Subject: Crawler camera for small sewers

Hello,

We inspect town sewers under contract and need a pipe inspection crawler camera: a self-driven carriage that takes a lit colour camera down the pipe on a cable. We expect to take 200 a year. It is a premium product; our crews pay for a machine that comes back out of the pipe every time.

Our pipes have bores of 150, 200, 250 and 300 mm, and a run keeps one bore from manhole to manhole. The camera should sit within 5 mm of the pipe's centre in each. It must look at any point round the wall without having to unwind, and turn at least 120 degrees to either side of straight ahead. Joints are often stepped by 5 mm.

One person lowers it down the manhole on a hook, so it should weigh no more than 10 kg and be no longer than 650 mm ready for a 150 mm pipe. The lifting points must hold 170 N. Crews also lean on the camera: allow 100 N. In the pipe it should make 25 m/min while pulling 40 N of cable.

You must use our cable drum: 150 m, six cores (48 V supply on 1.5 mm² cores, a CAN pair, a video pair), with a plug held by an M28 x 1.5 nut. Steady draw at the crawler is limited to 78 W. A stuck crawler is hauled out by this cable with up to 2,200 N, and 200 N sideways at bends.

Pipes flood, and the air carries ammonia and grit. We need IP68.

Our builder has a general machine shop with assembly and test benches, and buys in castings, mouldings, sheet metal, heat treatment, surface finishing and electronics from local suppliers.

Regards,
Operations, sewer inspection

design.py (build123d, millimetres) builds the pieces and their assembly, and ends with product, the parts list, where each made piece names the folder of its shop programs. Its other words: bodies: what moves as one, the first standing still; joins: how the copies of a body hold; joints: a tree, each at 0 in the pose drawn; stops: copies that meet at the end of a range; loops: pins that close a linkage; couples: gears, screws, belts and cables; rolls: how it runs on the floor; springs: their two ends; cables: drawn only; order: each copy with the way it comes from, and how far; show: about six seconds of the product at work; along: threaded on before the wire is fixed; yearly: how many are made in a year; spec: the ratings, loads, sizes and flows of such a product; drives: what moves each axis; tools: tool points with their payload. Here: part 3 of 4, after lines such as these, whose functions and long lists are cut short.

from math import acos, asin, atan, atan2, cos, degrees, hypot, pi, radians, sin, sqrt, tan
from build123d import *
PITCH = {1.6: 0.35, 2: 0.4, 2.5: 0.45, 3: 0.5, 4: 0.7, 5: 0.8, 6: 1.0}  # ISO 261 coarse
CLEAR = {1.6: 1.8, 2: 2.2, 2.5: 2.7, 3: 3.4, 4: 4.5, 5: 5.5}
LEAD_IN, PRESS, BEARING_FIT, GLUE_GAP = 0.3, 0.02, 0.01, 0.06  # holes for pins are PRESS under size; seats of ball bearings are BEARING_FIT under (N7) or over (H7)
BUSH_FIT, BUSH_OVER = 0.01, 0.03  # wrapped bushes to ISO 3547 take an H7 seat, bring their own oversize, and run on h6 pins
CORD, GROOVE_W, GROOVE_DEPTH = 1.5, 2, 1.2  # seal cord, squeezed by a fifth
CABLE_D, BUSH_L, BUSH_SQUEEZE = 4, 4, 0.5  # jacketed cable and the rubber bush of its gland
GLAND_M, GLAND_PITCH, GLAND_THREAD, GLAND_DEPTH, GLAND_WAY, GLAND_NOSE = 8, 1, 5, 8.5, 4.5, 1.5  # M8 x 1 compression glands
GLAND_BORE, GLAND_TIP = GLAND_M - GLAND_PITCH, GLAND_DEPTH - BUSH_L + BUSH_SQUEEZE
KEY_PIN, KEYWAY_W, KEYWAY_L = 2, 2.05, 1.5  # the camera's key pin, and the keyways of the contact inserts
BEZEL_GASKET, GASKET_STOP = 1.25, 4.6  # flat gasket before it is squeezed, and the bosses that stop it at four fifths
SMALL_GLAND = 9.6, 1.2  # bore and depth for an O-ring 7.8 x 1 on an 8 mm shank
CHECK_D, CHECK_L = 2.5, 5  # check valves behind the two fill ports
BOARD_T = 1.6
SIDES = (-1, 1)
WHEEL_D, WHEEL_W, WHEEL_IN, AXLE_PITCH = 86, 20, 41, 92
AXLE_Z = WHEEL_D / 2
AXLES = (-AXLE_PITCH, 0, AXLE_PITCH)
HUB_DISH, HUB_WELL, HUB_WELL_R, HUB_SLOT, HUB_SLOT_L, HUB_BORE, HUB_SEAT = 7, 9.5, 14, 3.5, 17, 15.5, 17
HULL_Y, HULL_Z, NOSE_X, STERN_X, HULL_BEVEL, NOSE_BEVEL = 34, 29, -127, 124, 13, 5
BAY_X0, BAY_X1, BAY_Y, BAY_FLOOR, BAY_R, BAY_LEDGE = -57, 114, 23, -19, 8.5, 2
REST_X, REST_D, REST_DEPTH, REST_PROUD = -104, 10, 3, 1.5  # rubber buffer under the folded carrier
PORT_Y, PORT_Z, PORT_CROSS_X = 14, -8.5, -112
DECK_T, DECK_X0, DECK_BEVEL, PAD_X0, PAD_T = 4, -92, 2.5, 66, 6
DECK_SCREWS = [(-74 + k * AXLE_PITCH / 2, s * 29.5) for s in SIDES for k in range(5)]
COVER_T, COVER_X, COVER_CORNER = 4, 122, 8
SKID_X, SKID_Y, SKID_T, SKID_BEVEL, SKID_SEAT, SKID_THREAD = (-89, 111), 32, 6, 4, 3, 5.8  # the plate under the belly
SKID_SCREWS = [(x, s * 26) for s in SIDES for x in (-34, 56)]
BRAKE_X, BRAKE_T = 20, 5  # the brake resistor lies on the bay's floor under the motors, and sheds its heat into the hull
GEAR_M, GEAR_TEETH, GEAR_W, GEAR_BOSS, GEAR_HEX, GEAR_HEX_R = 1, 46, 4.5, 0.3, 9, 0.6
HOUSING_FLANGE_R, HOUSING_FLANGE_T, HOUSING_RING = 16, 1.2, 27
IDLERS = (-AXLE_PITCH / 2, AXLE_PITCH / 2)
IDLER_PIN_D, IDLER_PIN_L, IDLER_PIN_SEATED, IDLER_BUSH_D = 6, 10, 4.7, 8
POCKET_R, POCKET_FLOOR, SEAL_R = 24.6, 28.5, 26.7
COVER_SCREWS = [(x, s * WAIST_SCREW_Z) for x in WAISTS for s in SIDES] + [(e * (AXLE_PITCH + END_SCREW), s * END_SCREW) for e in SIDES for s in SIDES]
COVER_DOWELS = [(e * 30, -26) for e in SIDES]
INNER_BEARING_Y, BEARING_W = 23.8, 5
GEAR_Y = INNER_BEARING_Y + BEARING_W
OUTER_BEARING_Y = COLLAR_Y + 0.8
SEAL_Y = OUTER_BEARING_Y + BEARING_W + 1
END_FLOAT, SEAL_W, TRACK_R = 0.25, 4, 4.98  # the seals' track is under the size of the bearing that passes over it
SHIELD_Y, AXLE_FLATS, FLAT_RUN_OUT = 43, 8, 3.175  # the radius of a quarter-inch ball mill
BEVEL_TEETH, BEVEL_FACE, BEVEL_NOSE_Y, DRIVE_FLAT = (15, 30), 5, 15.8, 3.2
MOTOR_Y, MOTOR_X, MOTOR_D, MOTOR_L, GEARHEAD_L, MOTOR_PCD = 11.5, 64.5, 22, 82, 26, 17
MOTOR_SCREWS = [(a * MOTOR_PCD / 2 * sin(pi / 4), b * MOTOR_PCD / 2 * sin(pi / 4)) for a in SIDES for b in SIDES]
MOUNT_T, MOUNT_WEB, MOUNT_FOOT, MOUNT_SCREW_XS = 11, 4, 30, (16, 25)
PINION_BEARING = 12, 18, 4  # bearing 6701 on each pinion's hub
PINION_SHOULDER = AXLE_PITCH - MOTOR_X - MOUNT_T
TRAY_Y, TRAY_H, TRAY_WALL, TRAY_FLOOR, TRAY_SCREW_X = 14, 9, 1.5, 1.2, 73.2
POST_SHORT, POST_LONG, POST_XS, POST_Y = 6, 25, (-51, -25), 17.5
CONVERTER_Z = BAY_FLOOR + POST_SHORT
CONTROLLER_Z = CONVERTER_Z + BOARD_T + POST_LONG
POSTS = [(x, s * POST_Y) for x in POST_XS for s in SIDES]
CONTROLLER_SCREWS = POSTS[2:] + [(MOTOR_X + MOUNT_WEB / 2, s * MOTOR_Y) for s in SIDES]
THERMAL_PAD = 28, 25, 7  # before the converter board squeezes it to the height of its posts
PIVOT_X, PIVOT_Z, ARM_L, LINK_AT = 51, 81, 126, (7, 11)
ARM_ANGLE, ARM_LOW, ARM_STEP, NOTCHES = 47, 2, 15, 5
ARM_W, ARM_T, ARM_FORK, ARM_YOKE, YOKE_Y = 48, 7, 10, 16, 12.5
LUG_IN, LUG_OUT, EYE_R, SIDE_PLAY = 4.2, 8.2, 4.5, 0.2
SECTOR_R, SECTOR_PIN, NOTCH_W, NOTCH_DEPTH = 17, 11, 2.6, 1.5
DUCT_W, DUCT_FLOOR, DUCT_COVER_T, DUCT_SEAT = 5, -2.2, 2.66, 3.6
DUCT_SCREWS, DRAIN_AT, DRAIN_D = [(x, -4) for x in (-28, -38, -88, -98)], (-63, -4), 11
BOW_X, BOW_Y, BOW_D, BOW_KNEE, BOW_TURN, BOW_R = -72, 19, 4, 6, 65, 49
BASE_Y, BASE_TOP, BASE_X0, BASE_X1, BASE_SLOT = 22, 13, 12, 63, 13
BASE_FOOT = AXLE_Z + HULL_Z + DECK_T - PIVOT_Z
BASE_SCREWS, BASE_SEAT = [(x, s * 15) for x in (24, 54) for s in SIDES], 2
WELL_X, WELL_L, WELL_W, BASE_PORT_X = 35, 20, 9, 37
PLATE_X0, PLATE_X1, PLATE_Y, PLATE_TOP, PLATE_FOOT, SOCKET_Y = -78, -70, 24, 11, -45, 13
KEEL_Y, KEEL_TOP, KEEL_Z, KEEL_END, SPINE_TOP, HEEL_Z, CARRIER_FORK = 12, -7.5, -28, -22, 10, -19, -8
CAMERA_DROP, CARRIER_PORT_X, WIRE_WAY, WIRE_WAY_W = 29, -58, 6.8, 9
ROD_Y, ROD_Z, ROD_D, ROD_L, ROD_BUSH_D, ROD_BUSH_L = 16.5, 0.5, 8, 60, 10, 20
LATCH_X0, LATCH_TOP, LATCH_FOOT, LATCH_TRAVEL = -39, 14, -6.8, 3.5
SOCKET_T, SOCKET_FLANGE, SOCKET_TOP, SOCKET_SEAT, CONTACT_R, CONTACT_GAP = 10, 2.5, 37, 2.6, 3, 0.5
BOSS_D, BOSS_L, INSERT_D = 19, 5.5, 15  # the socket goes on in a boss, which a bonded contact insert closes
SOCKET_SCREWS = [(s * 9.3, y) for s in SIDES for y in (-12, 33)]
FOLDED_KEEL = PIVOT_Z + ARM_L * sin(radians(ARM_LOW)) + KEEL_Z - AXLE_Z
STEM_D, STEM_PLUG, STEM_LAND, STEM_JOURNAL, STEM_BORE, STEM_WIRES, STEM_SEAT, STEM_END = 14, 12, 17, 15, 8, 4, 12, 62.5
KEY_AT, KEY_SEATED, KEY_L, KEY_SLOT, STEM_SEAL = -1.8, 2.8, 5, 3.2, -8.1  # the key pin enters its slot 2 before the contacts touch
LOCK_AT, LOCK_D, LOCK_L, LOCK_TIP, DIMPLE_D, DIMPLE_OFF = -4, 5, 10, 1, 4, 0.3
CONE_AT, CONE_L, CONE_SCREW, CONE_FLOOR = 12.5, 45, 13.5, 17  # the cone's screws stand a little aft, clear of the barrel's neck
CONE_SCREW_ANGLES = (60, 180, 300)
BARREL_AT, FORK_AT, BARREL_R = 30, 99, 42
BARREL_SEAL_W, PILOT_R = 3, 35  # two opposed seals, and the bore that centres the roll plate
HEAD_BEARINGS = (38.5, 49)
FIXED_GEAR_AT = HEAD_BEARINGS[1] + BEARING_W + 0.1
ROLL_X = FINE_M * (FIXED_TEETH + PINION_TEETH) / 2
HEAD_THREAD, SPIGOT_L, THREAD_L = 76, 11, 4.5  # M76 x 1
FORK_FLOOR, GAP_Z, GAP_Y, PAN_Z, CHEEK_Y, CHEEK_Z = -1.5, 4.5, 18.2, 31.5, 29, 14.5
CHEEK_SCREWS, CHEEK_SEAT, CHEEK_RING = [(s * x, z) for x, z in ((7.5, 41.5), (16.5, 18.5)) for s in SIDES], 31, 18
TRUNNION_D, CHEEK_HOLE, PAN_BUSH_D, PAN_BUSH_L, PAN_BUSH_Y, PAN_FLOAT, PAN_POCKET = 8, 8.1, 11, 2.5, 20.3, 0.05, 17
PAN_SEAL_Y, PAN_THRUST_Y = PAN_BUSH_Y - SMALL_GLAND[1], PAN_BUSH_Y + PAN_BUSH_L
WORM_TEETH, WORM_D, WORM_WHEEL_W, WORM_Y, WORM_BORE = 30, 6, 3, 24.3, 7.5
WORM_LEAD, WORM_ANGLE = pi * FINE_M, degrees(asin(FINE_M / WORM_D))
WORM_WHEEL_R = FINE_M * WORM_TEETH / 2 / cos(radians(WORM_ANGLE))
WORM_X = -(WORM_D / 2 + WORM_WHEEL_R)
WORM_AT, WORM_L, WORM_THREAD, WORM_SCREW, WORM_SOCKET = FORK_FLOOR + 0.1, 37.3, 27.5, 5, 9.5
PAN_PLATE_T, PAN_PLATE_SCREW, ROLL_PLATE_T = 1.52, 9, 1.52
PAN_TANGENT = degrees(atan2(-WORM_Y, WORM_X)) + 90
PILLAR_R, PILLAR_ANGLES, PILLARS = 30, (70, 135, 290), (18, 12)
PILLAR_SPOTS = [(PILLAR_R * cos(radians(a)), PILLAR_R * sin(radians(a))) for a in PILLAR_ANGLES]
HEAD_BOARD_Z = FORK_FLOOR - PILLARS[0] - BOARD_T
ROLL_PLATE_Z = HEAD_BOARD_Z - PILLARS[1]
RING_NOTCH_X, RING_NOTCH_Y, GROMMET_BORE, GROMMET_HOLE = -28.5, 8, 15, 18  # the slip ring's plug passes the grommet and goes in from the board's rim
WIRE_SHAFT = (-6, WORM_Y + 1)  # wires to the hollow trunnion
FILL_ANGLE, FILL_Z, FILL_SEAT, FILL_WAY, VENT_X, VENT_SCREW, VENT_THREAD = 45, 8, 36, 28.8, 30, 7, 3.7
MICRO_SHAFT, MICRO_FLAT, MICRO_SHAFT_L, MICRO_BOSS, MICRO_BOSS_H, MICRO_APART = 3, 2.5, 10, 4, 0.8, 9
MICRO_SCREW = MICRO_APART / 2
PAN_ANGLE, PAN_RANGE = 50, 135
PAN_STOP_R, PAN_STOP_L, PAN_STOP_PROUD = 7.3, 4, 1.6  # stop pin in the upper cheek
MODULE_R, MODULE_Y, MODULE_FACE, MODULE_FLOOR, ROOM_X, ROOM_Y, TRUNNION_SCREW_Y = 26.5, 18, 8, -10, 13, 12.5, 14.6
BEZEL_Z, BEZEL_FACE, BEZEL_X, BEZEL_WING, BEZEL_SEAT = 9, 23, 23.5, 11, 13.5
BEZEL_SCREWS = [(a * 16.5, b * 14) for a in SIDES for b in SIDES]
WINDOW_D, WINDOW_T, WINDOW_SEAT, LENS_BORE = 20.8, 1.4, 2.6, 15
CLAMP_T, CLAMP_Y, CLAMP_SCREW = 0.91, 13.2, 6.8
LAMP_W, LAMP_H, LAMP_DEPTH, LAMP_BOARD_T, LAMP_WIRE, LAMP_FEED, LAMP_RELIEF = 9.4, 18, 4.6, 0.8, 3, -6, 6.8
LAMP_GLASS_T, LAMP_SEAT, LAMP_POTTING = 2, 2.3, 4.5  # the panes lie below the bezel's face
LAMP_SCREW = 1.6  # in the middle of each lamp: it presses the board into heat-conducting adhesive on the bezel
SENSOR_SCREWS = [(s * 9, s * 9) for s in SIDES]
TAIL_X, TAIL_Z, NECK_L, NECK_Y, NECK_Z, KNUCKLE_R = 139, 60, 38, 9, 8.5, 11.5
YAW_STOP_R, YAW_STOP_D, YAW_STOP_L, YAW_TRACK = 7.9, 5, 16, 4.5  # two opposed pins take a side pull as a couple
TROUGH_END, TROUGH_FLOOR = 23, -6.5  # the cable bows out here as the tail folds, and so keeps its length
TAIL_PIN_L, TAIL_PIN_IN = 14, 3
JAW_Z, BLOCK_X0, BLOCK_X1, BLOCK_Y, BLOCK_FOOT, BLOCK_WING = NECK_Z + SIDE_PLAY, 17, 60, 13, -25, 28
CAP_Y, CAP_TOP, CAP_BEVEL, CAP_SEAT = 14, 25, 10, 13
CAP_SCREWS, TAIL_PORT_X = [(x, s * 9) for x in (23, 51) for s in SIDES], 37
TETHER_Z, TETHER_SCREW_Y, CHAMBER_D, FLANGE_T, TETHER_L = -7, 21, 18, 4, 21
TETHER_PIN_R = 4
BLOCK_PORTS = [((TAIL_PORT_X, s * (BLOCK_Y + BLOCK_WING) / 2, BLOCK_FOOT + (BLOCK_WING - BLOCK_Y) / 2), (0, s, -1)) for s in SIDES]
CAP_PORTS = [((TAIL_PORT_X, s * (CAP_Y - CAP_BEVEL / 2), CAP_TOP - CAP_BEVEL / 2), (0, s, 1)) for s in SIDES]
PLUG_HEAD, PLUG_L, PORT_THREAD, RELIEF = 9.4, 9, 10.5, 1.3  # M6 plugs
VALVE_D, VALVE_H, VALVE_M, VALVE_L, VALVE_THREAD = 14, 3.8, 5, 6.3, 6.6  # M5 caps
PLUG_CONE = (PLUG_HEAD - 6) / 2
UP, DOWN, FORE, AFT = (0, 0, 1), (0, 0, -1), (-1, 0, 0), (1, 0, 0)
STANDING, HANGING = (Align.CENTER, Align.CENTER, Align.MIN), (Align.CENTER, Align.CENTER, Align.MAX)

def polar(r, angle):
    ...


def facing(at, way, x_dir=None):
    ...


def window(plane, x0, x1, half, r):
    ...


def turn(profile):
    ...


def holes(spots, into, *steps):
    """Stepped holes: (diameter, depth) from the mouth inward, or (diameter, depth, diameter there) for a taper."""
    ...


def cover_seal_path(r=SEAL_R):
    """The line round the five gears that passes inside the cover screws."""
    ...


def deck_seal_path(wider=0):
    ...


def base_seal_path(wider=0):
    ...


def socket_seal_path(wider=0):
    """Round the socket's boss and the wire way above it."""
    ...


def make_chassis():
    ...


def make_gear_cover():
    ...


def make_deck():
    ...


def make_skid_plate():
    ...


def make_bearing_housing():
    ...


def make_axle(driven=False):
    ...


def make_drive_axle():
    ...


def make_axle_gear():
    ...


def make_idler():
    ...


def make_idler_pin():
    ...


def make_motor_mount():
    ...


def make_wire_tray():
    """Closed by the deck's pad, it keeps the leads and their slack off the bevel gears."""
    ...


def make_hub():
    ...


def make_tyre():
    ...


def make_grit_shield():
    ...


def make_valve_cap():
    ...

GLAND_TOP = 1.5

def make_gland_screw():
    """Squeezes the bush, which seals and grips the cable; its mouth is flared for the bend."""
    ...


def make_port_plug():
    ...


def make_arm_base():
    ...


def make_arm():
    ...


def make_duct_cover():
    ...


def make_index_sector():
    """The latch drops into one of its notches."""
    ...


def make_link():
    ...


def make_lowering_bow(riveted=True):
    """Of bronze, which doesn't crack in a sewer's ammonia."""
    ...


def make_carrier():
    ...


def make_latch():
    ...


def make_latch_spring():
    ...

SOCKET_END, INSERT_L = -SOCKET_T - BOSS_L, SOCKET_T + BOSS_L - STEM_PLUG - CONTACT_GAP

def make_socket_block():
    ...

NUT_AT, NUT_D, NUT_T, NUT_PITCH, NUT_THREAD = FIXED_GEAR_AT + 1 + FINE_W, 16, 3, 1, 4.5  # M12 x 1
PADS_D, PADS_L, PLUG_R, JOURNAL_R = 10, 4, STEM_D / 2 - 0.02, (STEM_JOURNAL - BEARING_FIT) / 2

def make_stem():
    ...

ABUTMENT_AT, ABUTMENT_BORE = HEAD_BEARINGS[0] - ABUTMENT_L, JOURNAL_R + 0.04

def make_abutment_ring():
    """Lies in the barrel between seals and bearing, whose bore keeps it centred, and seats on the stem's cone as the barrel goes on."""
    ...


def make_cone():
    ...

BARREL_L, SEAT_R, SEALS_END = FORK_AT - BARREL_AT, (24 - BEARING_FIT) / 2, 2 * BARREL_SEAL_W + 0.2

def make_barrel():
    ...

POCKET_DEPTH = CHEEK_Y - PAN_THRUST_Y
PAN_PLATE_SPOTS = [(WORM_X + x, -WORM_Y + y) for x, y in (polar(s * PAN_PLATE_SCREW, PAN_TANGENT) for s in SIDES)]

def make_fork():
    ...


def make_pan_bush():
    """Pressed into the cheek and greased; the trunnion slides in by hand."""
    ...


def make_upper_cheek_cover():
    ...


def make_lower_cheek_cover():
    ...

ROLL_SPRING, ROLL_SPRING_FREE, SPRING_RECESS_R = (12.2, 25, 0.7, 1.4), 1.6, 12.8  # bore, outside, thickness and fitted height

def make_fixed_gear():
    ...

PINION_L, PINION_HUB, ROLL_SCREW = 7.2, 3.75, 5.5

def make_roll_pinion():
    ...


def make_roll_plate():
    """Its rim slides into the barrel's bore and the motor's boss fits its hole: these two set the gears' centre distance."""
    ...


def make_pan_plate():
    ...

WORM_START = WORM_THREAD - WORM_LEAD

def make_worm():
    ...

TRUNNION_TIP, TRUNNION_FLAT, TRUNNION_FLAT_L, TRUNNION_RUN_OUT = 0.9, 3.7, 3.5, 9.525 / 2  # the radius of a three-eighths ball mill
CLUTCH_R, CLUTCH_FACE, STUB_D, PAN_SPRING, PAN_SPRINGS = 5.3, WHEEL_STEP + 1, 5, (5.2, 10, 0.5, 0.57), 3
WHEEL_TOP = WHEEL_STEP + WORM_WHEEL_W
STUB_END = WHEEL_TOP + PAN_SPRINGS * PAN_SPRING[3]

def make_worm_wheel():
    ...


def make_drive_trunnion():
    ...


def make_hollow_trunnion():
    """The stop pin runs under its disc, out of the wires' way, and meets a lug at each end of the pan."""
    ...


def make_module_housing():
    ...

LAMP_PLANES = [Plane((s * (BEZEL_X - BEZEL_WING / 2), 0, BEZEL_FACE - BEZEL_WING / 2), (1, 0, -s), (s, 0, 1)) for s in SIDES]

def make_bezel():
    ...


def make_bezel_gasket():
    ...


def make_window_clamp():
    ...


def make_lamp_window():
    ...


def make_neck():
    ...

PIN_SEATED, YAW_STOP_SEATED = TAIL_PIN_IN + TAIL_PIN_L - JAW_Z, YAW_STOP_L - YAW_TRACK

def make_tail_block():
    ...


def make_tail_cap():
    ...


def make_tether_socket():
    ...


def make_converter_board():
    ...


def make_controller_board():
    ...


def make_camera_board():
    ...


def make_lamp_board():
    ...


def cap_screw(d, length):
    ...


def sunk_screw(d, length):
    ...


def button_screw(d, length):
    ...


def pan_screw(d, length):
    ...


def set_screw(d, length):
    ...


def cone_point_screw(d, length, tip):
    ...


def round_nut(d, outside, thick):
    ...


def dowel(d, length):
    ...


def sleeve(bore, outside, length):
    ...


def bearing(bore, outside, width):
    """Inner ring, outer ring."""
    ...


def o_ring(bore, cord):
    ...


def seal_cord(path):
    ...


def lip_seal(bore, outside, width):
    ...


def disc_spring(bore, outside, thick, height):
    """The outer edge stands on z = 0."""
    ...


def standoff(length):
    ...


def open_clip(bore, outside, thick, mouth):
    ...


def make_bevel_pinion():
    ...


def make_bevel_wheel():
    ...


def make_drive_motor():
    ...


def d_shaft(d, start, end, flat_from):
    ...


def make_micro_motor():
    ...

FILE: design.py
def make_micro_shaft():
    with BuildPart() as shaft:
        with Locations((0, 0, -4.5)):
            Cylinder(MICRO_SHAFT / 2, MICRO_SHAFT_L + 4.5, align=(Align.CENTER, Align.CENTER, Align.MIN))
        with Locations((0, MICRO_FLAT - MICRO_SHAFT / 2, MICRO_BOSS_H + 0.2)):
            Box(MICRO_SHAFT, MICRO_SHAFT, MICRO_SHAFT_L, align=(Align.CENTER, Align.MIN, Align.MIN), mode=Mode.SUBTRACT)
        with BuildSketch(Plane.XY.offset(-4.5)):
            Circle(3.3)
            with PolarLocations(3.5, 22):
                Rectangle(0.9, 0.5)  # teeth of the last gear
        extrude(amount=2.8)
    return shaft.part


def make_slip_ring_stator():
    with BuildPart() as stator:
        r = (STEM_BORE - GLUE_GAP) / 2
        turn([(0, -14), (r, -14), (r, 0), (5.5, 0), (5.5, 1), (2.05, 1), (2.05, -10), (0, -10)])
    return stator.part


def make_slip_ring_rotor():
    with BuildPart() as rotor:
        turn([(0, -9.9), (2, -9.9), (2, 1.1), (2.6, 1.1), (2.6, 5), (0, 5)])
    return rotor.part


def make_ring_grommet():
    """Guards the slip ring's lead, which turns the rotor."""
    bore, waist, flange = GROMMET_BORE / 2, GROMMET_HOLE / 2 + 0.05, GROMMET_HOLE / 2 + 1.5
    with BuildPart() as grommet:
        turn([(bore + 0.4, -0.7), (flange, -0.7), (flange, 0), (waist, 0), (waist, ROLL_PLATE_T), (flange, ROLL_PLATE_T), (flange, ROLL_PLATE_T + 0.7), (bore, ROLL_PLATE_T + 0.7), (bore, 0)])
    return grommet.part


CAMERA_POLES = [polar(CONTACT_R, 60 * k) for k in range(6)]
# five pins round one, with a gap at the key: they meet the plug before its key does, so they too go in one way only
TETHER_POLES = [(0, 0), *(polar(TETHER_PIN_R, 90 + 60 * k) for k in range(1, 6))]


def contact_insert(d, length, pins, key_w, key_z, poles=CAMERA_POLES):
    with BuildPart() as insert:
        Cylinder((d - GLUE_GAP) / 2, length, align=STANDING)
        with BuildSketch(Pos(0, d / 2 - 1, key_z)):
            RectangleRounded(key_w - GLUE_GAP, 4, 0.95)
        extrude(amount=KEYWAY_L)
        with Locations([(x, y, length) for x, y in poles]):
            if pins:
                Cylinder(0.75, pins, align=STANDING)
            else:
                Cylinder(0.6, 2, mode=Mode.SUBTRACT)
    return insert.part


def make_image_sensor():
    with BuildPart() as sensor:
        extrude(window(Plane.XY, -11.5, 11.5, 11.5, 2), 2)
        Box(13, 13, 10, align=STANDING)
        turn([(0, 10), (6, 10), (6, 22), (7.2, 22), (7.2, 29.8), (5, 29.8), (4.5, 28.8), (0, 29.6)])  # M12 lens with a liquid focusing cell
        holes([(x, y, 0) for x, y in SENSOR_SCREWS], UP, (CLEAR[2], 2))
    return sensor.part


def make_brake_resistor():
    """TO-247, drawn from its screw hole; the leads point to -x."""
    with BuildPart() as resistor:
        extrude(window(Plane.XY, -15, 6, 8, 0.5), BRAKE_T)
        Hole(1.8)
        with Locations([(-15, s * 5.1, BRAKE_T / 2) for s in SIDES]):
            Box(6, 1.5, 0.8, align=(Align.MAX, Align.CENTER, Align.CENTER))
    return resistor.part


def make_thermal_pad():
    """Leads the converter's heat from the back of its board into the bay's floor, clear of the sockets' pins."""
    with BuildPart() as pad:
        Box(*THERMAL_PAD, align=STANDING)
    return pad.part


def make_fill_valve():
    with BuildPart() as valve:
        turn([(0.6, 0), (CHECK_D / 2, 0), (CHECK_D / 2, CHECK_L - 0.6), (CHECK_D / 2 - 0.2, CHECK_L), (0.6, CHECK_L)])
    return valve.part


def make_relief_valve():
    with BuildPart() as valve:
        with BuildSketch():
            SlotOverall(2 * VENT_SCREW + 5, 6.5, 90)
        extrude(amount=1)
        turn([(0, -5), (1.7, -5), (2, -4.5), (2, -3.65), (1.2, -3.65), (1.2, -2.35), (2, -2.35), (2, 0.5), (3, 0.5), (3, 2), (2, 2.8), (0, 2.8)])
        holes([(0, s * VENT_SCREW, 0) for s in SIDES], UP, (CLEAR[2], 1))
    return valve.part


# ---- Where the pieces stand
HULL, DECK, BASE = Pos(0, 0, AXLE_Z), Pos(0, 0, AXLE_Z + HULL_Z), Pos(PIVOT_X, 0, PIVOT_Z)
LINK_FOOT = Pos(LINK_AT[0], 0, LINK_AT[1])
ARM, LINK = BASE * Rot(0, ARM_ANGLE, 0), BASE * LINK_FOOT * Rot(0, ARM_ANGLE, 0)
TOP = Pos((ARM * Pos(-ARM_L, 0, 0)).position)
CAMERA = TOP * facing((PLATE_X0 - SOCKET_T, 0, -CAMERA_DROP), FORE, (0, -1, 0))
FORK = CAMERA * Pos(0, 0, FORK_AT)
MODULE = FORK * Pos(0, 0, PAN_Z) * Rot(0, PAN_ANGLE, 0)
NECK = Pos(TAIL_X, 0, TAIL_Z)
TAIL = NECK * Pos(NECK_L, 0, 0)
TETHER = TAIL * facing((BLOCK_X1, 0, TETHER_Z), AFT, (0, 1, 0))
CORNERS = [(x, s) for s in SIDES for x in AXLES]
IDLER_SPOTS = [(x, s) for s in SIDES for x in IDLERS]
MESH_TURN = {-1: 180 / BEVEL_TEETH[0], 1: 0}
ROLL_MOTOR = FORK * facing((ROLL_X, 0, ROLL_PLATE_Z), DOWN, (0, 1, 0))
ROLL_PINION = CAMERA * Pos(ROLL_X, 0, FIXED_GEAR_AT + 1) * Rot(0, 0, -90)
PAN_PLATE = FORK * Pos(WORM_X, -WORM_Y, FORK_FLOOR) * Rot(0, 0, PAN_TANGENT)
PAN_MOTOR = PAN_PLATE * Pos(0, 0, -PAN_PLATE_T)
TOOTH_AHEAD = WORM_WHEEL_R * sin(radians(PAN_ANGLE % (360 / WORM_TEETH)))
WORM_TURN = Rot(0, 0, (WORM_AT + WORM_START - PAN_Z - TOOTH_AHEAD) / WORM_LEAD * 360)
WORM = FORK * Pos(WORM_X, -WORM_Y, WORM_AT) * WORM_TURN
FILL_PORTS = [HULL * facing((NOSE_X, PORT_Y, PORT_Z), FORE), BASE * Pos(BASE_PORT_X, 0, BASE_TOP), TOP * Pos(CARRIER_PORT_X, 0, PLATE_TOP),
              FORK * facing((*polar(FILL_SEAT, FILL_ANGLE), FILL_Z), (*polar(1, FILL_ANGLE), 0))]
TAIL_PORTS = [TAIL * facing(spot, way) for spot, way in BLOCK_PORTS + CAP_PORTS]
FILL_VALVES = [HULL * facing((PORT_CROSS_X, POCKET_FLOOR, PORT_Z), (0, -1, 0)), FORK * Pos(*polar(FILL_WAY, FILL_ANGLE), FORK_FLOOR)]
GLANDS = [NECK * facing((STERN_X - TAIL_X, 0, 0), AFT), BASE * facing((BASE_SLOT, 0, 0), FORE), TOP * facing((CARRIER_FORK, 0, 0), AFT), TAIL * facing((BLOCK_X0, 0, 0), FORE)]
OVER = Rot(180, 0, 0)
CHEEKS = [FORK * Rot(0, 0, 180), FORK]
LAMPS = [MODULE * Location(plane) for plane in LAMP_PLANES]
CONE_SCREWS = [CAMERA * facing((*polar(STEM_LAND / 2 + 6, a), CONE_AT + CONE_SCREW), (*polar(1, a), 0)) for a in CONE_SCREW_ANGLES]


def beside(x, s, y, z=0):
    """On the hull's side s, looking outward, with y up."""
    return HULL * facing((x, s * y, z), (0, s, 0), (-s, 0, 0))


def across(frame, s, y, x=0, z=0):
    return frame * facing((x, s * y, z), (0, s, 0), (1, 0, 0))


def motor(s):
    return HULL * facing((MOTOR_X, s * MOTOR_Y, 0), AFT, (0, 1, 0))


def pinion(s):
    return HULL * facing((AXLE_PITCH, s * MOTOR_Y, 0), FORE, (0, -1, 0)) * Rot(0, 0, MESH_TURN[s])


def trunnion(s, y):
    return MODULE * facing((0, s * y, 0), (0, s, 0), (-s, 0, 0))


def radial(frame, r, z):
    return frame * facing((0, r, z), (0, 1, 0))


def at(frame, *point):
    return [round(v, 3) for v in (frame * Pos(*(point or (0, 0, 0)))).position]


def toward(frame, *way):
    return [round(v, 5) for v in (frame * Pos(*(way or UP))).position - frame.position]


if __name__ == "__main__":
    gear_cover, housing, axle, drive_axle, axle_gear, idler = make_gear_cover(), make_bearing_housing(), make_axle(), make_drive_axle(), make_axle_gear(), make_idler()
    hub, tyre, shield, valve_cap, port_plug = make_hub(), make_tyre(), make_grit_shield(), make_valve_cap(), make_port_plug()
    bevel_wheel, bevel_pinion, drive_motor, micro_motor = make_bevel_wheel(), make_bevel_pinion(), make_drive_motor(), make_micro_motor()
    sector, bow, spring, idler_pin, pan_bush = make_index_sector(), make_lowering_bow(), make_latch_spring(), make_idler_pin(), make_pan_bush()

    clamp, lamp_board, lamp_window = make_window_clamp(), make_lamp_board(), make_lamp_window()
    inner, outer, head = bearing(8, 16, BEARING_W), bearing(10, 19, BEARING_W), bearing(STEM_JOURNAL, 24, BEARING_W)
    cable_bush, micro_shaft, cover_cord = sleeve(CABLE_D, GLAND_BORE + 0.2, BUSH_L), make_micro_shaft(), seal_cord(cover_seal_path())
    gland_screw, pinion_bearing, axle_seal, barrel_seal = make_gland_screw(), bearing(*PINION_BEARING), lip_seal(10, 19, SEAL_W), lip_seal(STEM_LAND, 25, BARREL_SEAL_W)
    clutch = trunnion(-1, PAN_THRUST_Y)
    assembly = Compound(children=[
        HULL * make_chassis(),  # Chassis-1
        HULL * Pos(0, 0, -HULL_Z) * make_skid_plate(),  # Skid plate-1
        *[HULL * facing((x, y, SKID_SEAT - SKID_T - HULL_Z), DOWN) * button_screw(3, 8) for x, y in SKID_SCREWS],  # Skid screw
        *[beside(0, s, HULL_Y) * gear_cover for s in SIDES],  # Gear cover
        *[beside(0, s, HULL_Y + GROOVE_DEPTH - CORD / 2) * cover_cord for s in SIDES],  # Cover seal
        *[beside(x, s, HULL_Y + COVER_T, z) * sunk_screw(3, 10) for s in SIDES for x, z in COVER_SCREWS],  # Cover screw
        *[beside(x, s, HULL_Y - 4.5, z) * dowel(3, 8) for s in SIDES for x, z in COVER_DOWELS],  # Cover dowel
        *[beside(x, s, HULL_Y) * housing for x, s in CORNERS],  # Bearing housing
        *[beside(x, s, HULL_Y + HOUSING_FLANGE_T + GROOVE_DEPTH - CORD / 2) * o_ring(HOUSING_RING, CORD) for x, s in CORNERS],  # Housing seal
        *[beside(x, s, INNER_BEARING_Y) * inner[0] for x, s in CORNERS],  # Inner bearing cone
        *[beside(x, s, INNER_BEARING_Y) * inner[1] for x, s in CORNERS],  # Inner bearing cup
        *[beside(x, s, OUTER_BEARING_Y) * outer[0] for x, s in CORNERS],  # Outer bearing cone
        *[beside(x, s, OUTER_BEARING_Y) * outer[1] for x, s in CORNERS],  # Outer bearing cup
        *[beside(x, s, SEAL_Y + SEAL_W) * way * axle_seal for way in (OVER, Pos()) for x, s in CORNERS],  # Axle seal
        *[beside(x, s, GEAR_Y) * axle for x, s in CORNERS if x < AXLE_PITCH],  # Axle
        *[beside(AXLE_PITCH, s, GEAR_Y) * drive_axle for s in SIDES],  # Drive axle
        *[beside(x, s, GEAR_Y) * axle_gear for x, s in CORNERS],  # Axle gear
        *[beside(x, s, POCKET_FLOOR + 0.2) * Rot(0, 0, 180 / GEAR_TEETH) * idler for x, s in IDLER_SPOTS],  # Idler
        *[beside(x, s, POCKET_FLOOR + 0.3) * sleeve(IDLER_PIN_D + BUSH_FIT, IDLER_BUSH_D + BUSH_OVER, 5) for x, s in IDLER_SPOTS],  # Idler bush
        *[beside(x, s, POCKET_FLOOR - IDLER_PIN_SEATED) * idler_pin for x, s in IDLER_SPOTS],  # Idler pin
        *[beside(x, s, SHIELD_Y) * shield for x, s in CORNERS],  # Grit shield
        *[beside(x, s, WHEEL_IN) * hub for x, s in CORNERS],  # Hub
        *[beside(x, s, WHEEL_IN) * tyre for x, s in CORNERS],  # Tyre
        *[beside(x, s, WHEEL_IN + HUB_SEAT) * button_screw(5, 10) for x, s in CORNERS],  # Wheel screw
        *[beside(AXLE_PITCH, s, MOTOR_Y) * bevel_wheel for s in SIDES],  # Bevel wheel
        *[beside(AXLE_PITCH, s, BEVEL_NOSE_Y - 0.77) * open_clip(6, 12, 0.7, 5.3) for s in SIDES],  # Bevel clip
        *[pinion(s) * bevel_pinion for s in SIDES],  # Bevel pinion
        *[pinion(s) * Pos(0, 0, PINION_SHOULDER) * pinion_bearing[0] for s in SIDES],  # Pinion bearing cone
        *[pinion(s) * Pos(0, 0, PINION_SHOULDER) * pinion_bearing[1] for s in SIDES],  # Pinion bearing cup
        *[motor(s) * drive_motor for s in SIDES],  # Drive motor
        *[motor(s) * Rot(0, 0, -MESH_TURN[s]) * d_shaft(6, -3.9, 16, 4) for s in SIDES],  # Drive motor shaft
        HULL * Pos(MOTOR_X, 0, 0) * make_motor_mount(),  # Motor mount-1
        *[motor(s) * Pos(x, y, MOUNT_WEB) * cap_screw(2.5, 8) for s in SIDES for x, y in MOTOR_SCREWS],  # Motor screw
        *[HULL * Pos(MOTOR_X + x, 0, BAY_FLOOR + MOUNT_WEB) * cap_screw(3, 10) for x in MOUNT_SCREW_XS],  # Mount screw
        HULL * Pos(BRAKE_X, 0, BAY_FLOOR) * make_brake_resistor(),  # Brake resistor-1
        HULL * Pos(BRAKE_X, 0, BAY_FLOOR + BRAKE_T) * cap_screw(3, 10),  # Resistor screw-1
        *[HULL * Pos(x, y, BAY_FLOOR) * standoff(POST_SHORT) for x, y in POSTS],  # Short post
        HULL * Pos(sum(POST_XS) / 2, 0, BAY_FLOOR) * make_thermal_pad(),  # Thermal pad-1
        HULL * Pos(0, 0, CONVERTER_Z) * make_converter_board(),  # Converter board-1
        *[HULL * Pos(x, y, CONVERTER_Z + BOARD_T) * standoff(POST_LONG) for x, y in POSTS[2:]],  # Long post
        HULL * Pos(0, 0, CONTROLLER_Z) * make_controller_board(),  # Controller board-1
        *[HULL * Pos(x, y, z + BOARD_T) * cap_screw(2.5, 6) for z, spots in ((CONVERTER_Z, POSTS[:2]), (CONTROLLER_Z, CONTROLLER_SCREWS)) for x, y in spots],  # Board screw
        HULL * Pos(0, 0, CONTROLLER_Z) * make_wire_tray(),  # Wire tray-1
        HULL * Pos(TRAY_SCREW_X, 0, CONTROLLER_Z + TRAY_FLOOR) * cap_screw(2.5, 6),  # Tray screw-1
        HULL * Pos(REST_X, 0, FOLDED_KEEL) * Cylinder(REST_D / 2 + 0.1, REST_DEPTH + REST_PROUD, align=HANGING),  # Rest buffer-1
        DECK * make_deck(),  # Deck-1
        DECK * Pos(0, 0, CORD / 2 - GROOVE_DEPTH) * seal_cord(deck_seal_path()),  # Deck seal-1
        *[DECK * Pos(x, y, DECK_T - 2) * button_screw(3, 8) for x, y in DECK_SCREWS],  # Deck screw
        *[place * make_fill_valve() for place in FILL_VALVES],  # Fill valve
        *[place * sleeve(VALVE_M + 0.1, VALVE_D, 1) for place in FILL_PORTS],  # Sealing ring
        *[place * Pos(0, 0, 1) * valve_cap for place in FILL_PORTS],  # Valve cap
        HULL * facing((NOSE_X, -PORT_Y, PORT_Z), FORE) * port_plug,  # Grease plug-1
        *[place * Pos(0, 0, -GLAND_DEPTH) * cable_bush for place in GLANDS],  # Cable bush
        *[place * gland_screw for place in GLANDS],  # Gland screw

        BASE * make_arm_base(),  # Arm base-1
        BASE * Pos(WELL_X, 0, BASE_FOOT + CORD / 2 - GROOVE_DEPTH) * seal_cord(base_seal_path()),  # Base seal-1
        *[BASE * Pos(x, y, BASE_SEAT) * cap_screw(4, 12) for x, y in BASE_SCREWS],  # Base screw
        ARM * make_arm(),  # Arm-1
        ARM * Pos(0, 0, ARM_T / 2) * make_duct_cover(),  # Duct cover-1
        *[ARM * facing((x, y, DUCT_SEAT - ARM_T / 2), DOWN) * cap_screw(2.5, 6) for x, y in DUCT_SCREWS],  # Duct screw
        *[ARM * Pos(BOW_X, s * BOW_Y, ARM_T / 2) * bow for s in SIDES],  # Lowering bow
        *[ARM * Pos(-ARM_L, s * (YOKE_Y + LUG_OUT + SIDE_PLAY) / 2, 0) * Rot(90, 0, 0) * sector for s in SIDES],  # Index sector
        *[across(ARM, s, ARM_W / 2 - 14, SECTOR_PIN - ARM_L) * dowel(3, 14) for s in SIDES],  # Sector pin
        *[across(frame, s, ARM_W / 2 - 20) * dowel(4, 20) for frame in (BASE, TOP) for s in SIDES],  # Arm pin
        *[across(frame, s, LUG_IN) * sleeve(4.04, 5.5 + BUSH_OVER, 4) for frame in (BASE, TOP) for s in SIDES],  # Arm bush
        LINK * make_link(),  # Link-1
        *[across(frame * LINK_FOOT, 1, -4) * sleeve(4.04, 5.5 + BUSH_OVER, 8) for frame in (BASE, TOP)],  # Link bush
        *[across(frame * LINK_FOOT, 1, -LUG_OUT) * dowel(4, 16) for frame in (BASE, TOP)],  # Link pin
        TOP * make_carrier(),  # Carrier-1
        TOP * make_latch(),  # Latch-1
        *[TOP * facing((LATCH_X0, s * ROD_Y, ROD_Z), AFT) * sleeve(ROD_D + 0.06, ROD_BUSH_D + 2 * BUSH_OVER, ROD_BUSH_L) for s in SIDES],  # Rod bush
        *[TOP * facing((PLATE_X0, s * ROD_Y, ROD_Z), AFT) * dowel(ROD_D, ROD_L) for s in SIDES],  # Guide rod
        *[TOP * facing((PLATE_X1, s * ROD_Y, ROD_Z), AFT) * spring for s in SIDES],  # Latch spring
        CAMERA * Pos(0, 0, SOCKET_END) * contact_insert(INSERT_D, INSERT_L, CONTACT_GAP, KEYWAY_W, 0),  # Socket contacts-1
        CAMERA * Pos(0, 0, GROOVE_DEPTH - CORD / 2 - SOCKET_T) * seal_cord(socket_seal_path()),  # Socket seal-1
        CAMERA * make_socket_block(),  # Socket block-1
        *[CAMERA * Pos(x, y, -SOCKET_SEAT) * cap_screw(2.5, 12) for x, y in SOCKET_SCREWS],  # Socket screw
        CAMERA * facing((0, (DIMPLE_D - LOCK_TIP) / 2 - DIMPLE_OFF - PLUG_R - LOCK_L, LOCK_AT), (0, -1, 0)) * cone_point_screw(LOCK_D, LOCK_L, LOCK_TIP),  # Lock screw-1

        CAMERA * make_stem(),  # Stem-1
        radial(CAMERA, STEM_D / 2 - KEY_SEATED, KEY_AT) * dowel(KEY_PIN, KEY_L),  # Key pin-1
        CAMERA * Pos(0, 0, STEM_SEAL) * o_ring(13.5, CORD),  # Stem seal-1
        CAMERA * Pos(0, 0, -STEM_PLUG) * contact_insert(PADS_D, PADS_L, 0, KEYWAY_W, 0),  # Camera contacts-1
        CAMERA * Pos(0, 0, CONE_AT) * make_cone(),  # Cone-1
        *[place * set_screw(4, 6) for place in CONE_SCREWS],  # Cone screw
        CAMERA * Pos(0, 0, BARREL_AT) * make_barrel(),  # Barrel-1
        *[CAMERA * Pos(0, 0, BARREL_AT + SEALS_END - BARREL_SEAL_W) * way * barrel_seal for way in (Pos(), OVER)],  # Barrel seal
        CAMERA * Pos(0, 0, ABUTMENT_AT) * make_abutment_ring(),  # Abutment ring-1
        *[CAMERA * Pos(0, 0, z) * head[0] for z in HEAD_BEARINGS],  # Head bearing cone
        *[CAMERA * Pos(0, 0, z) * head[1] for z in HEAD_BEARINGS],  # Head bearing cup
        CAMERA * Pos(0, 0, FIXED_GEAR_AT) * make_fixed_gear(),  # Fixed gear-1
        CAMERA * Pos(0, 0, NUT_AT - ROLL_SPRING_FREE) * disc_spring(*ROLL_SPRING[:3], ROLL_SPRING_FREE),  # Roll clutch spring-1
        CAMERA * Pos(0, 0, NUT_AT) * round_nut(STEM_SEAT, NUT_D, NUT_T),  # Roll clutch nut-1
        CAMERA * Pos(0, 0, STEM_END) * make_slip_ring_stator(),  # Slip ring stator-1
        CAMERA * Pos(0, 0, STEM_END) * make_slip_ring_rotor(),  # Slip ring rotor-1
        FORK * make_fork(),  # Fork-1
        FORK * Pos(*WIRE_SHAFT, FORK_FLOOR) * sleeve(4.2, 5.1, 18),  # Fork liner-1
        FORK * Pos(0, 0, -2.5) * o_ring(74.5, CORD),  # Fork seal-1
        *[FORK * facing((x, y, FORK_FLOOR), DOWN) * standoff(PILLARS[0]) for x, y in PILLAR_SPOTS],  # Front pillar
        FORK * Pos(0, 0, HEAD_BOARD_Z) * make_camera_board(),  # Camera board-1
        *[FORK * facing((x, y, HEAD_BOARD_Z), DOWN) * standoff(PILLARS[1]) for x, y in PILLAR_SPOTS],  # Rear pillar
        FORK * Pos(0, 0, ROLL_PLATE_Z) * make_roll_plate(),  # Roll plate-1
        *[FORK * facing((x, y, ROLL_PLATE_Z - ROLL_PLATE_T), DOWN) * cap_screw(2.5, 6) for x, y in PILLAR_SPOTS],  # Plate screw
        FORK * Pos(0, 0, ROLL_PLATE_Z - ROLL_PLATE_T) * make_ring_grommet(),  # Ring grommet-1
        ROLL_MOTOR * micro_motor,  # Roll motor-1
        ROLL_MOTOR * micro_shaft,  # Roll motor shaft-1
        ROLL_PINION * make_roll_pinion(),  # Roll pinion-1
        PAN_PLATE * make_pan_plate(),  # Pan plate-1
        PAN_MOTOR * micro_motor,  # Pan motor-1
        FORK * Pos(WORM_X, -WORM_Y, FORK_FLOOR - PAN_PLATE_T) * WORM_TURN * micro_shaft,  # Pan motor shaft-1
        *[frame * Pos(s * MICRO_SCREW, 0, t) * cap_screw(1.6, 3) for frame, t in ((ROLL_MOTOR, ROLL_PLATE_T), (PAN_MOTOR, PAN_PLATE_T)) for s in SIDES],  # Micro screw
        *[FORK * facing((x, y, FORK_FLOOR - PAN_PLATE_T), DOWN) * cap_screw(2, 5) for x, y in PAN_PLATE_SPOTS],  # Pan plate screw
        WORM * make_worm(),  # Worm-1
        *[radial(frame, 3.5, z) * set_screw(2, 2.5) for frame, z in ((ROLL_PINION, ROLL_SCREW), (WORM, WORM_SCREW))],  # Gear screw
        *[trunnion(s, PAN_SEAL_Y + SMALL_GLAND[1] / 2) * o_ring(7.8, 1) for s in SIDES],  # Trunnion seal
        *[trunnion(s, PAN_BUSH_Y) * pan_bush for s in SIDES],  # Pan bush
        clutch * make_drive_trunnion(),  # Drive trunnion-1
        clutch * make_worm_wheel(),  # Worm wheel-1
        *[clutch * Pos(0, 0, WHEEL_TOP + (k + k % 2) * PAN_SPRING[3]) * Rot(180 * (k % 2), 0, 0) * disc_spring(*PAN_SPRING) for k in range(PAN_SPRINGS)],  # Pan clutch spring
        clutch * Pos(0, 0, STUB_END) * sleeve(3.2, 9, 0.8),  # Clutch washer-1
        clutch * Pos(0, 0, STUB_END + 0.8) * button_screw(3, 6),  # Clutch screw-1
        radial(FORK, CHEEK_Y - POCKET_DEPTH + PAN_STOP_PROUD - PAN_STOP_L, PAN_Z + PAN_STOP_R) * dowel(KEY_PIN, PAN_STOP_L),  # Pan stop-1
        trunnion(1, PAN_THRUST_Y) * make_hollow_trunnion(),  # Hollow trunnion-1
        *[frame * facing((0, CHEEK_Y + GROOVE_DEPTH - CORD / 2, PAN_Z), (0, 1, 0)) * o_ring(CHEEK_RING, CORD) for frame in CHEEKS],  # Cheek seal
        CHEEKS[0] * make_lower_cheek_cover(),  # Lower cheek cover-1
        CHEEKS[1] * make_upper_cheek_cover(),  # Upper cheek cover-1
        *[frame * facing((x, CHEEK_SEAT, z), (0, 1, 0)) * pan_screw(2, 6) for frame in CHEEKS for x, z in CHEEK_SCREWS],  # Cheek screw
        FORK * Pos(VENT_X, 0, GAP_Z) * make_relief_valve(),  # Relief valve-1
        FORK * Pos(VENT_X, 0, GAP_Z - 3) * o_ring(2.4, 1),  # Valve seal-1
        *[FORK * Pos(VENT_X, s * VENT_SCREW, GAP_Z + 1) * pan_screw(2, 4) for s in SIDES],  # Valve screw

        MODULE * make_module_housing(),  # Module housing-1
        *[trunnion(s, MODULE_Y - SMALL_GLAND[1] / 2) * o_ring(7.8, 1) for s in SIDES],  # Module seal
        *[MODULE * Pos(0, s * TRUNNION_SCREW_Y, TRUNNION_FLAT + 4) * set_screw(2.5, 4) for s in SIDES],  # Trunnion screw
        MODULE * Pos(0, 0, MODULE_FLOOR) * make_image_sensor(),  # Image sensor-1
        *[MODULE * Pos(x, y, MODULE_FLOOR + 2) * cap_screw(2, 6) for x, y in SENSOR_SCREWS],  # Sensor screw
        MODULE * Pos(0, 0, (MODULE_FACE + BEZEL_Z - BEZEL_GASKET) / 2) * make_bezel_gasket(),  # Bezel gasket-1
        MODULE * make_bezel(),  # Bezel-1
        *[MODULE * Pos(x, y, BEZEL_SEAT) * cap_screw(2.5, 10) for x, y in BEZEL_SCREWS],  # Bezel screw
        MODULE * Pos(0, 0, BEZEL_FACE - WINDOW_SEAT + CORD / 2) * o_ring(17.5, CORD),  # Window seal-1
        MODULE * Pos(0, 0, BEZEL_FACE - WINDOW_T) * Cylinder(WINDOW_D / 2, WINDOW_T, align=STANDING),  # Window-1
        *[MODULE * Pos(0, s * CLAMP_Y, BEZEL_FACE) * clamp for s in SIDES],  # Window clamp
        *[MODULE * Pos(a * CLAMP_SCREW, b * CLAMP_Y, BEZEL_FACE + CLAMP_T) * pan_screw(2, 5) for b in SIDES for a in SIDES],  # Clamp screw
        *[place * Pos(0, LAMP_FEED, -LAMP_RELIEF - LAMP_POTTING) * sleeve(0.8, LAMP_WIRE - GLUE_GAP, LAMP_POTTING) for place in LAMPS],  # Lead sleeve
        *[place * Pos(0, 0, -LAMP_DEPTH) * lamp_board for place in LAMPS],  # Lamp board
        *[place * Pos(0, 0, LAMP_BOARD_T - LAMP_DEPTH) * pan_screw(LAMP_SCREW, 4) for place in LAMPS],  # Lamp screw
        *[place * Pos(0, 0, -LAMP_SEAT) * lamp_window for place in LAMPS],  # Lamp window

        NECK * make_neck(),  # Neck-1
        NECK * facing((TROUGH_END, 0, 0), AFT) * sleeve(4.2, 5.1, 10),  # Neck liner-1
        *[place * sleeve(6.04, 8 + BUSH_OVER, 6) for place in [across(NECK, s, NECK_Y - 6) for s in SIDES] + [TAIL * facing((0, 0, s * (NECK_Z - 6)), (0, 0, s)) for s in SIDES]],  # Neck bush
        *[place * dowel(6, TAIL_PIN_L) for place in [across(NECK, s, TAIL_PIN_IN) for s in SIDES] + [TAIL * facing((0, 0, s * TAIL_PIN_IN), (0, 0, s)) for s in SIDES]],  # Tail pin
        *[TAIL * Pos(s * YAW_STOP_R, 0, -JAW_Z - YAW_STOP_SEATED) * dowel(YAW_STOP_D, YAW_STOP_L) for s in SIDES],  # Yaw stop
        TAIL * make_tail_block(),  # Tail block-1
        TAIL * make_tail_cap(),  # Tail cap-1
        TAIL * Pos(TAIL_PORT_X, 0, JAW_Z - GROOVE_DEPTH + CORD / 2) * o_ring(5, CORD),  # Tail seal-1
        *[TAIL * Pos(x, y, CAP_SEAT) * cap_screw(4, 10) for x, y in CAP_SCREWS],  # Cap screw
        *[place * port_plug for place in TAIL_PORTS],  # Port plug
        TETHER * make_tether_socket(),  # Tether socket-1
        TETHER * Pos(0, 0, -3.5) * o_ring(15.5, CORD),  # Tether seal-1
        TETHER * contact_insert(16, 12, 6, KEYWAY_W, 12 - KEYWAY_L, TETHER_POLES),  # Tether contacts-1
        *[TAIL * facing((BLOCK_X0 + 2, s * TETHER_SCREW_Y, TETHER_Z), FORE) * cap_screw(4, 45) for s in SIDES],  # Tether screw
    ])


def made(material, finish, **more):
    return {"folder": None, "material": material, "finish": finish, **more}


def bought(name, material=None, finish=None, grams=None, **more):
    return {k: v for k, v in {"bought": name, "material": material, "finish": finish, "grams": grams, **more}.items() if v is not None}


def a2(name):
    return bought(name, "stainless steel 304", "stainless steel")


def rubber(name, grams, finish="black rubber", material="rubber NBR"):
    return bought(name, material, finish, grams)


def thread(male, d, z0, z1, x=0, y=0, pitch=None):
    return {"male": male, "d": d, "pitch": pitch or PITCH[d], "from": [x, y, z0], "to": [x, y, z1]}


def port_thread(spot, way, start=PLUG_CONE, end=PORT_THREAD, d=6):
    ends = [list(Vector(spot) - Vector(way).normalized() * depth) for depth in (start, end)]
    return {"male": False, "d": d, "pitch": PITCH[d], "from": ends[0], "to": ends[1]}


def cap_thread(spot, way, end=VALVE_THREAD):
    return port_thread(spot, way, 0, end, VALVE_M)


def gland_thread(spot, way):
    return {**port_thread(spot, way, 0, GLAND_THREAD), "d": GLAND_M, "pitch": GLAND_PITCH}


def post(length):
    return bought(f"male-female hexagon standoff M2.5 x {length} + 6, 5 across flats, brass", "brass", "brass", round(0.16 * length + 0.2, 1), threads=[thread(True, 2.5, 0, -6), thread(False, 2.5, length, length - 5)])


def copies(name, *numbers):
    """copies("Pin", 4) is the first four; copies("Pin", 2, 4) the second to the fourth."""
    first, last = numbers if len(numbers) > 1 else (1, *numbers)
    return [f"{name}-{k}" for k in range(first, last + 1)]


def put(names, way=None, travel=20, **more):
    return {"put": [names] if isinstance(names, str) else names, **({"from": list(way), "travel": travel} if way else {}), **more}


def group(name, *steps):
    return {"group": name, "steps": list(steps)}


def hinge(name, on, moves, place, axis, **more):
    return {"name": name, "type": "hinge", "on": on, "moves": moves, "at": place, "axis": list(axis), **more}


def cable(d, finish, *points):
    return {"d": d, "finish": finish, "through": [[body, at(frame, *spot), toward(frame, *way)] for body, frame, spot, way in points]}


ALU, STAINLESS, BRASS, GEAR_STEEL = "aluminium 6061-T6", "stainless steel 303", "brass C360", "case-hardening steel 16MnCr5"
NICKEL, BRIGHT, BLACK, MATT = "nickel", "stainless steel", "#1f1f24 anodised aluminium", "#c9c9c0 anodised aluminium"
DRIVE_MOTOR = "planetary gear motor 22 mm, 24 V, 20 W, 26:1, 240 rpm, 0.68 N m, 1.2 A, encoder"
ROLL_GEARMOTOR, PAN_GEARMOTOR = "micro metal gear motor N20, 12 V, 100 rpm, encoder", "micro metal gear motor N20, 12 V, 200 rpm, encoder"
SLIP_RING = "capsule slip ring 8 mm, 6 ways, 1.5 A, gold contacts"
MICRO_THREADS = [thread(False, 1.6, 0, -1.5, s * MICRO_SCREW) for s in SIDES]
PIECES = {
    "Chassis": made(ALU, NICKEL, threads=[port_thread((NOSE_X, -PORT_Y, PORT_Z), FORE), cap_thread((NOSE_X, PORT_Y, PORT_Z), FORE), gland_thread((STERN_X, 0, TAIL_Z - AXLE_Z), AFT)]),
    "Gear cover": made("stainless steel 304", BRIGHT), "Deck": made(STAINLESS, BRIGHT), "Bearing housing": made(STAINLESS, BRIGHT),
    "Axle": made("stainless steel 420", BRIGHT), "Drive axle": made("stainless steel 420", BRIGHT), "Axle gear": made(GEAR_STEEL, "blackened steel"), "Idler": made(GEAR_STEEL, "blackened steel"),

    "Motor mount": made(ALU, "aluminium"), "Wire tray": made("PETG", "black plastic"), "Hub": made(STAINLESS, "#e6e2e0 stainless steel"), "Grit shield": made("acetal (POM)", "black plastic"),
    "Tyre": made("rubber NBR", "#222a36 rubber"),  # vulcanised to the blasted and primed rim
    "Gland screw": made(STAINLESS, BRIGHT, threads=[thread(True, GLAND_M, GLAND_TOP, GLAND_NOSE - GLAND_TIP, pitch=GLAND_PITCH)]),
    "Valve cap": made(STAINLESS, "chrome", threads=[thread(True, VALVE_M, -RELIEF, -VALVE_L)]),
    "Port plug": made(STAINLESS, BRIGHT, threads=[thread(True, 6, -PLUG_CONE - RELIEF, -PLUG_L)]), "Grease plug": made(STAINLESS, BRIGHT, threads=[thread(True, 6, -PLUG_CONE - RELIEF, -PLUG_L)]),
    "Arm base": made(STAINLESS, BRIGHT, threads=[cap_thread((BASE_PORT_X, 0, BASE_TOP), UP, 8), gland_thread((BASE_SLOT, 0, 0), FORE)]),
    "Arm": made(STAINLESS, BRIGHT), "Duct cover": made("stainless steel 304", BRIGHT), "Index sector": made("stainless steel 420", BRIGHT), "Link": made(ALU, "aluminium"),
    "Lowering bow": made("phosphor bronze", "bronze", set=True), "Carrier": made(ALU, MATT, threads=[cap_thread((CARRIER_PORT_X, 0, PLATE_TOP), UP), gland_thread((CARRIER_FORK, 0, 0), AFT)]), "Latch": made("aluminium 7075-T6", MATT),
    "Latch spring": made("stainless steel 304", BRIGHT), "Socket block": made(ALU, BLACK),
    "Stem": made(STAINLESS, BRIGHT, threads=[thread(True, STEM_SEAT, STEM_END, STEM_END - NUT_THREAD, pitch=NUT_PITCH)]), "Cone": made(ALU, BLACK),
    "Barrel": made(ALU, BLACK, threads=[thread(False, HEAD_THREAD, BARREL_L - 5.5, BARREL_L - 12, pitch=1)]),
    "Fork": made(ALU, BLACK, threads=[thread(True, HEAD_THREAD, -SPIGOT_L, THREAD_L - SPIGOT_L, pitch=1), cap_thread((*polar(FILL_SEAT, FILL_ANGLE), FILL_Z), (*polar(1, FILL_ANGLE), 0))]),
    "Upper cheek cover": made(ALU, BLACK), "Lower cheek cover": made(ALU, "#c8c6cc anodised aluminium"),
    "Fixed gear": made(BRASS, "brass"), "Roll pinion": made(STAINLESS, BRIGHT), "Roll plate": made(ALU, "aluminium"), "Pan plate": made("brass C260", "brass"),
    "Worm": made(STAINLESS, BRIGHT), "Worm wheel": made("phosphor bronze", "bronze"), "Drive trunnion": made(STAINLESS, BRIGHT), "Hollow trunnion": made(STAINLESS, BRIGHT),
    "Module housing": made(ALU, "#b9822e anodised aluminium"), "Bezel": made(ALU, "#ecebe8 anodised aluminium"), "Bezel gasket": made("rubber NBR", "black rubber"),
    "Window clamp": made("stainless steel 304", "#f0efec stainless steel"),
    "Neck": made(STAINLESS, BRIGHT), "Tail block": made(ALU, "#55535a anodised aluminium", threads=[*(port_thread(*p) for p in BLOCK_PORTS), gland_thread((BLOCK_X0, 0, 0), FORE)]),
    "Tail cap": made(ALU, "#c6c6c6 anodised aluminium", threads=[port_thread(*p) for p in CAP_PORTS]), "Tether socket": made(STAINLESS, BRIGHT),
    "Converter board": made("FR4", "green plastic"), "Controller board": made("FR4", "green plastic"), "Camera board": made("FR4", "green plastic"), "Lamp board": made("FR4", "white plastic"),
    "Skid plate": made(ALU, NICKEL), "Idler pin": made("stainless steel 420", BRIGHT), "Abutment ring": made(STAINLESS, BRIGHT), "Pan bush": made("phosphor bronze", "bronze"),

    "Drive motor": bought(DRIVE_MOTOR, "steel", "grey zinc steel", 165, threads=[thread(False, 2.5, 0, -4.6, x, y) for x, y in MOTOR_SCREWS]), "Drive motor shaft": bought(DRIVE_MOTOR, "steel", "steel", 5),
    "Roll motor": bought(ROLL_GEARMOTOR, "steel", "zinc steel", 10.5, threads=MICRO_THREADS), "Roll motor shaft": bought(ROLL_GEARMOTOR, "steel", "steel", 1.5),
    "Pan motor": bought(PAN_GEARMOTOR, "steel", "zinc steel", 10.5, threads=MICRO_THREADS), "Pan motor shaft": bought(PAN_GEARMOTOR, "steel", "steel", 1.5),
    "Bevel pinion": bought("bevel gear module 1, 15 teeth, D bore 6, ground hub 12, hardened steel", "steel C45", "steel", 8),
    "Bevel wheel": bought("bevel gear module 1, 30 teeth, D bore 8, hardened steel", "steel C45", "steel", 22),
    "Slip ring stator": bought(SLIP_RING, "PA6", "black plastic", 3), "Slip ring rotor": bought(SLIP_RING, "PA6", "black plastic", 1),
    "Image sensor": bought("autofocus board camera 23 x 23, 12 V 1 W, M12 liquid lens 20 mm to infinity, serial control, balanced video line driver", "aluminium", "#4a4e58 plastic", 14),
    "Window": bought("sapphire window 20.8 x 1.4", "glass", "clear", 1.9), "Lamp window": bought("toughened glass pane 19.8 x 11.2 x 2, cut to size", "glass", "clear", 1.1),
    "Relief valve": bought("flanged pressure relief valve 4 mm, 0.7 bar, stainless steel", "stainless steel 303", BRIGHT, 1.6),
    "Fill valve": bought("press-in check valve 2.5 x 5, opens at 0.1 bar", "stainless steel 303", BRIGHT, 0.15),
    "Socket contacts": bought("sealed six-pole spring contact insert 15 mm, keyed, 60 V 3 A", "PBT-GF30", "black plastic", 2),
    "Camera contacts": bought("sealed six-pole contact pad insert 10 mm, keyed, 60 V 3 A", "PBT-GF30", "black plastic", 1),
    "Tether contacts": bought("sealed six-pole pin insert 16 mm, keyed, 125 V 5 A", "PBT-GF30", "black plastic", 5),
    **{f"{name} {ring}": bought(f"BEARING {size}") for name, size in (("Inner bearing", 688), ("Outer bearing", 6800), ("Head bearing", 6802)) for ring in ("cone", "cup")},
    **{f"Pinion bearing {ring}": bought("ball bearing 6701, 12 x 18 x 4", "bearing steel 100Cr6", "steel", 1.5) for ring in ("cone", "cup")},
    "Idler bush": bought("sintered bronze bush 6 x 8 x 5, for an H7 seat and an f7 pin", "sintered bronze", "bronze", 0.8), "Rod bush": bought("self-lubricating polymer bush 8 x 10 x 20, for use under water", "acetal (POM)", "grey plastic", 0.8),
    "Pan clutch spring": bought("disc spring DIN 2093 A, 10 x 5.2 x 0.5, 325 N", "spring steel", "blackened steel", 0.22, flexible=True),
    "Roll clutch spring": bought("disc spring DIN 2093 C, 25 x 12.2 x 0.7, 600 N", "spring steel", "blackened steel", 2.05, flexible=True),
    "Roll clutch nut": bought("slotted round panel nut M12x1, 16 wide, 3 thick, brass", "brass", "nickel", 2.42, threads=[thread(False, STEM_SEAT, 0, NUT_T, pitch=NUT_PITCH)]),
    "Lock screw": bought(f"cone point set screw ISO 4027 M{LOCK_D} x {LOCK_L}, A2, with a locking patch to DIN 267-28", "stainless steel 304", BRIGHT, 1, threads=[thread(True, LOCK_D, 0, (LOCK_D - LOCK_TIP) / 2 - LOCK_L)]),
    "Lamp screw": bought("ISO7045 M1.6x4", "stainless steel 304", "blackened steel"),
    "Brake resistor": bought("thick-film power resistor TO-247, 10 ohm, 100 W on a heat sink, insulated back", "PBT-GF30", "black plastic", 3.5),
    "Thermal pad": bought("thermal gap pad 28 x 25 x 7, 3 W/mK, 35 Shore 00, insulating silicone, self-adhesive on one side", "silicone", "grey rubber", 14),
    "Clutch washer": bought("large washer ISO7093 M3, 9 x 0.8, zinc steel", "steel", "zinc steel", 0.35),
    **{name: bought(f"wrapped composite bush {size}, bronze-backed", "phosphor bronze", "bronze", grams)
       for name, size, grams in (("Arm bush", "4 x 5.5 x 4", 0.4), ("Link bush", "4 x 5.5 x 8", 0.7), ("Neck bush", "6 x 8 x 6", 1))},
    **{name: bought(f"hardened dowel pin {d} m6 x {length}, martensitic stainless steel, ISO 8734", "stainless steel 420", BRIGHT) for name, d, length in (
        ("Sector pin", 3, 14), ("Yaw stop", YAW_STOP_D, YAW_STOP_L))},
    **{name: bought(f"hardened dowel pin {d} h6 x {length}, ground, martensitic stainless steel", "stainless steel 420", BRIGHT) for name, d, length in (
        ("Arm pin", 4, 20), ("Link pin", 4, 16), ("Guide rod", ROD_D, ROD_L), ("Tail pin", 6, TAIL_PIN_L))},
    **{name: bought(f"{kind} screw M{d} x {length}, A2, with a locking patch to DIN 267-28", "stainless steel 304", BRIGHT, grams, threads=[thread(True, d, 0, -length)]) for name, kind, d, length, grams in (
        ("Wheel screw", "button head", 5, 10, 2.4), ("Clutch screw", "button head", 3, 6, 0.5))},
    "Axle seal": rubber("rotary pressure shaft seal 10 x 19 x 4, short lip, 5 bar, stainless spring, nbr", 1.7),
    "Barrel seal": rubber("rotary pressure shaft seal 17 x 25 x 3, short lip, low friction, 3 bar, nbr", 1.5), "Rest buffer": rubber("press-in rubber buffer 10 x 4.5, nbr", 0.4),
    "Cover seal": rubber("O-ring 180 x 1.5, nbr", 1.3),  # laid in grease, which keeps it in its groove while the cover goes on
    "Deck seal": rubber("O-ring 137 x 1.5, nbr", 1), "Base seal": rubber("O-ring 20.5 x 1.5, nbr", 0.2),
    "Socket seal": rubber("O-ring 35 x 1.5, nbr", 0.3), "Housing seal": bought("ORING 27x1.5"), "Cheek seal": bought("ORING 18x1.5"), "Module seal": bought("ORING 7.8x1"),
    "Valve seal": bought("ORING 2.4x1"), "Tail seal": bought("ORING 5x1.5"),
    "Stem seal": bought("ORING 13.5x1.5"), "Fork seal": bought("ORING 74.5x1.5"), "Trunnion seal": bought("ORING 7.8x1"), "Tether seal": bought("ORING 15.5x1.5"),
    "Window seal": bought("ORING 17.5x1.5", "silicone", "#c8452f rubber"), "Cable bush": rubber("gland sealing insert 4 x 7.2 x 4, nbr", 0.15),
    **{name: rubber(f"sleeving 4.2 x 5, {length} long, silicone", 0.1, material="silicone") for name, length in (("Neck liner", 10), ("Fork liner", 18))},
    "Lead sleeve": bought("epoxy-sealed two-wire feedthrough 3 x 4.5", "PBT-GF30", "black plastic", 0.05),
    "Ring grommet": rubber("grommet, bore 15, for an 18 mm hole in a 1.5 mm panel, nbr", 0.5),
    "Sealing ring": bought("flat sealing ring 5 x 14 x 1, red fibre, for M5", "phenolic laminate", "#d08a3c plastic", 0.2),
    "Bevel clip": bought("DIN6799 6", flexible=True),
    "Short post": post(POST_SHORT), "Long post": post(POST_LONG), "Front pillar": post(PILLARS[0]), "Rear pillar": post(PILLARS[1]),
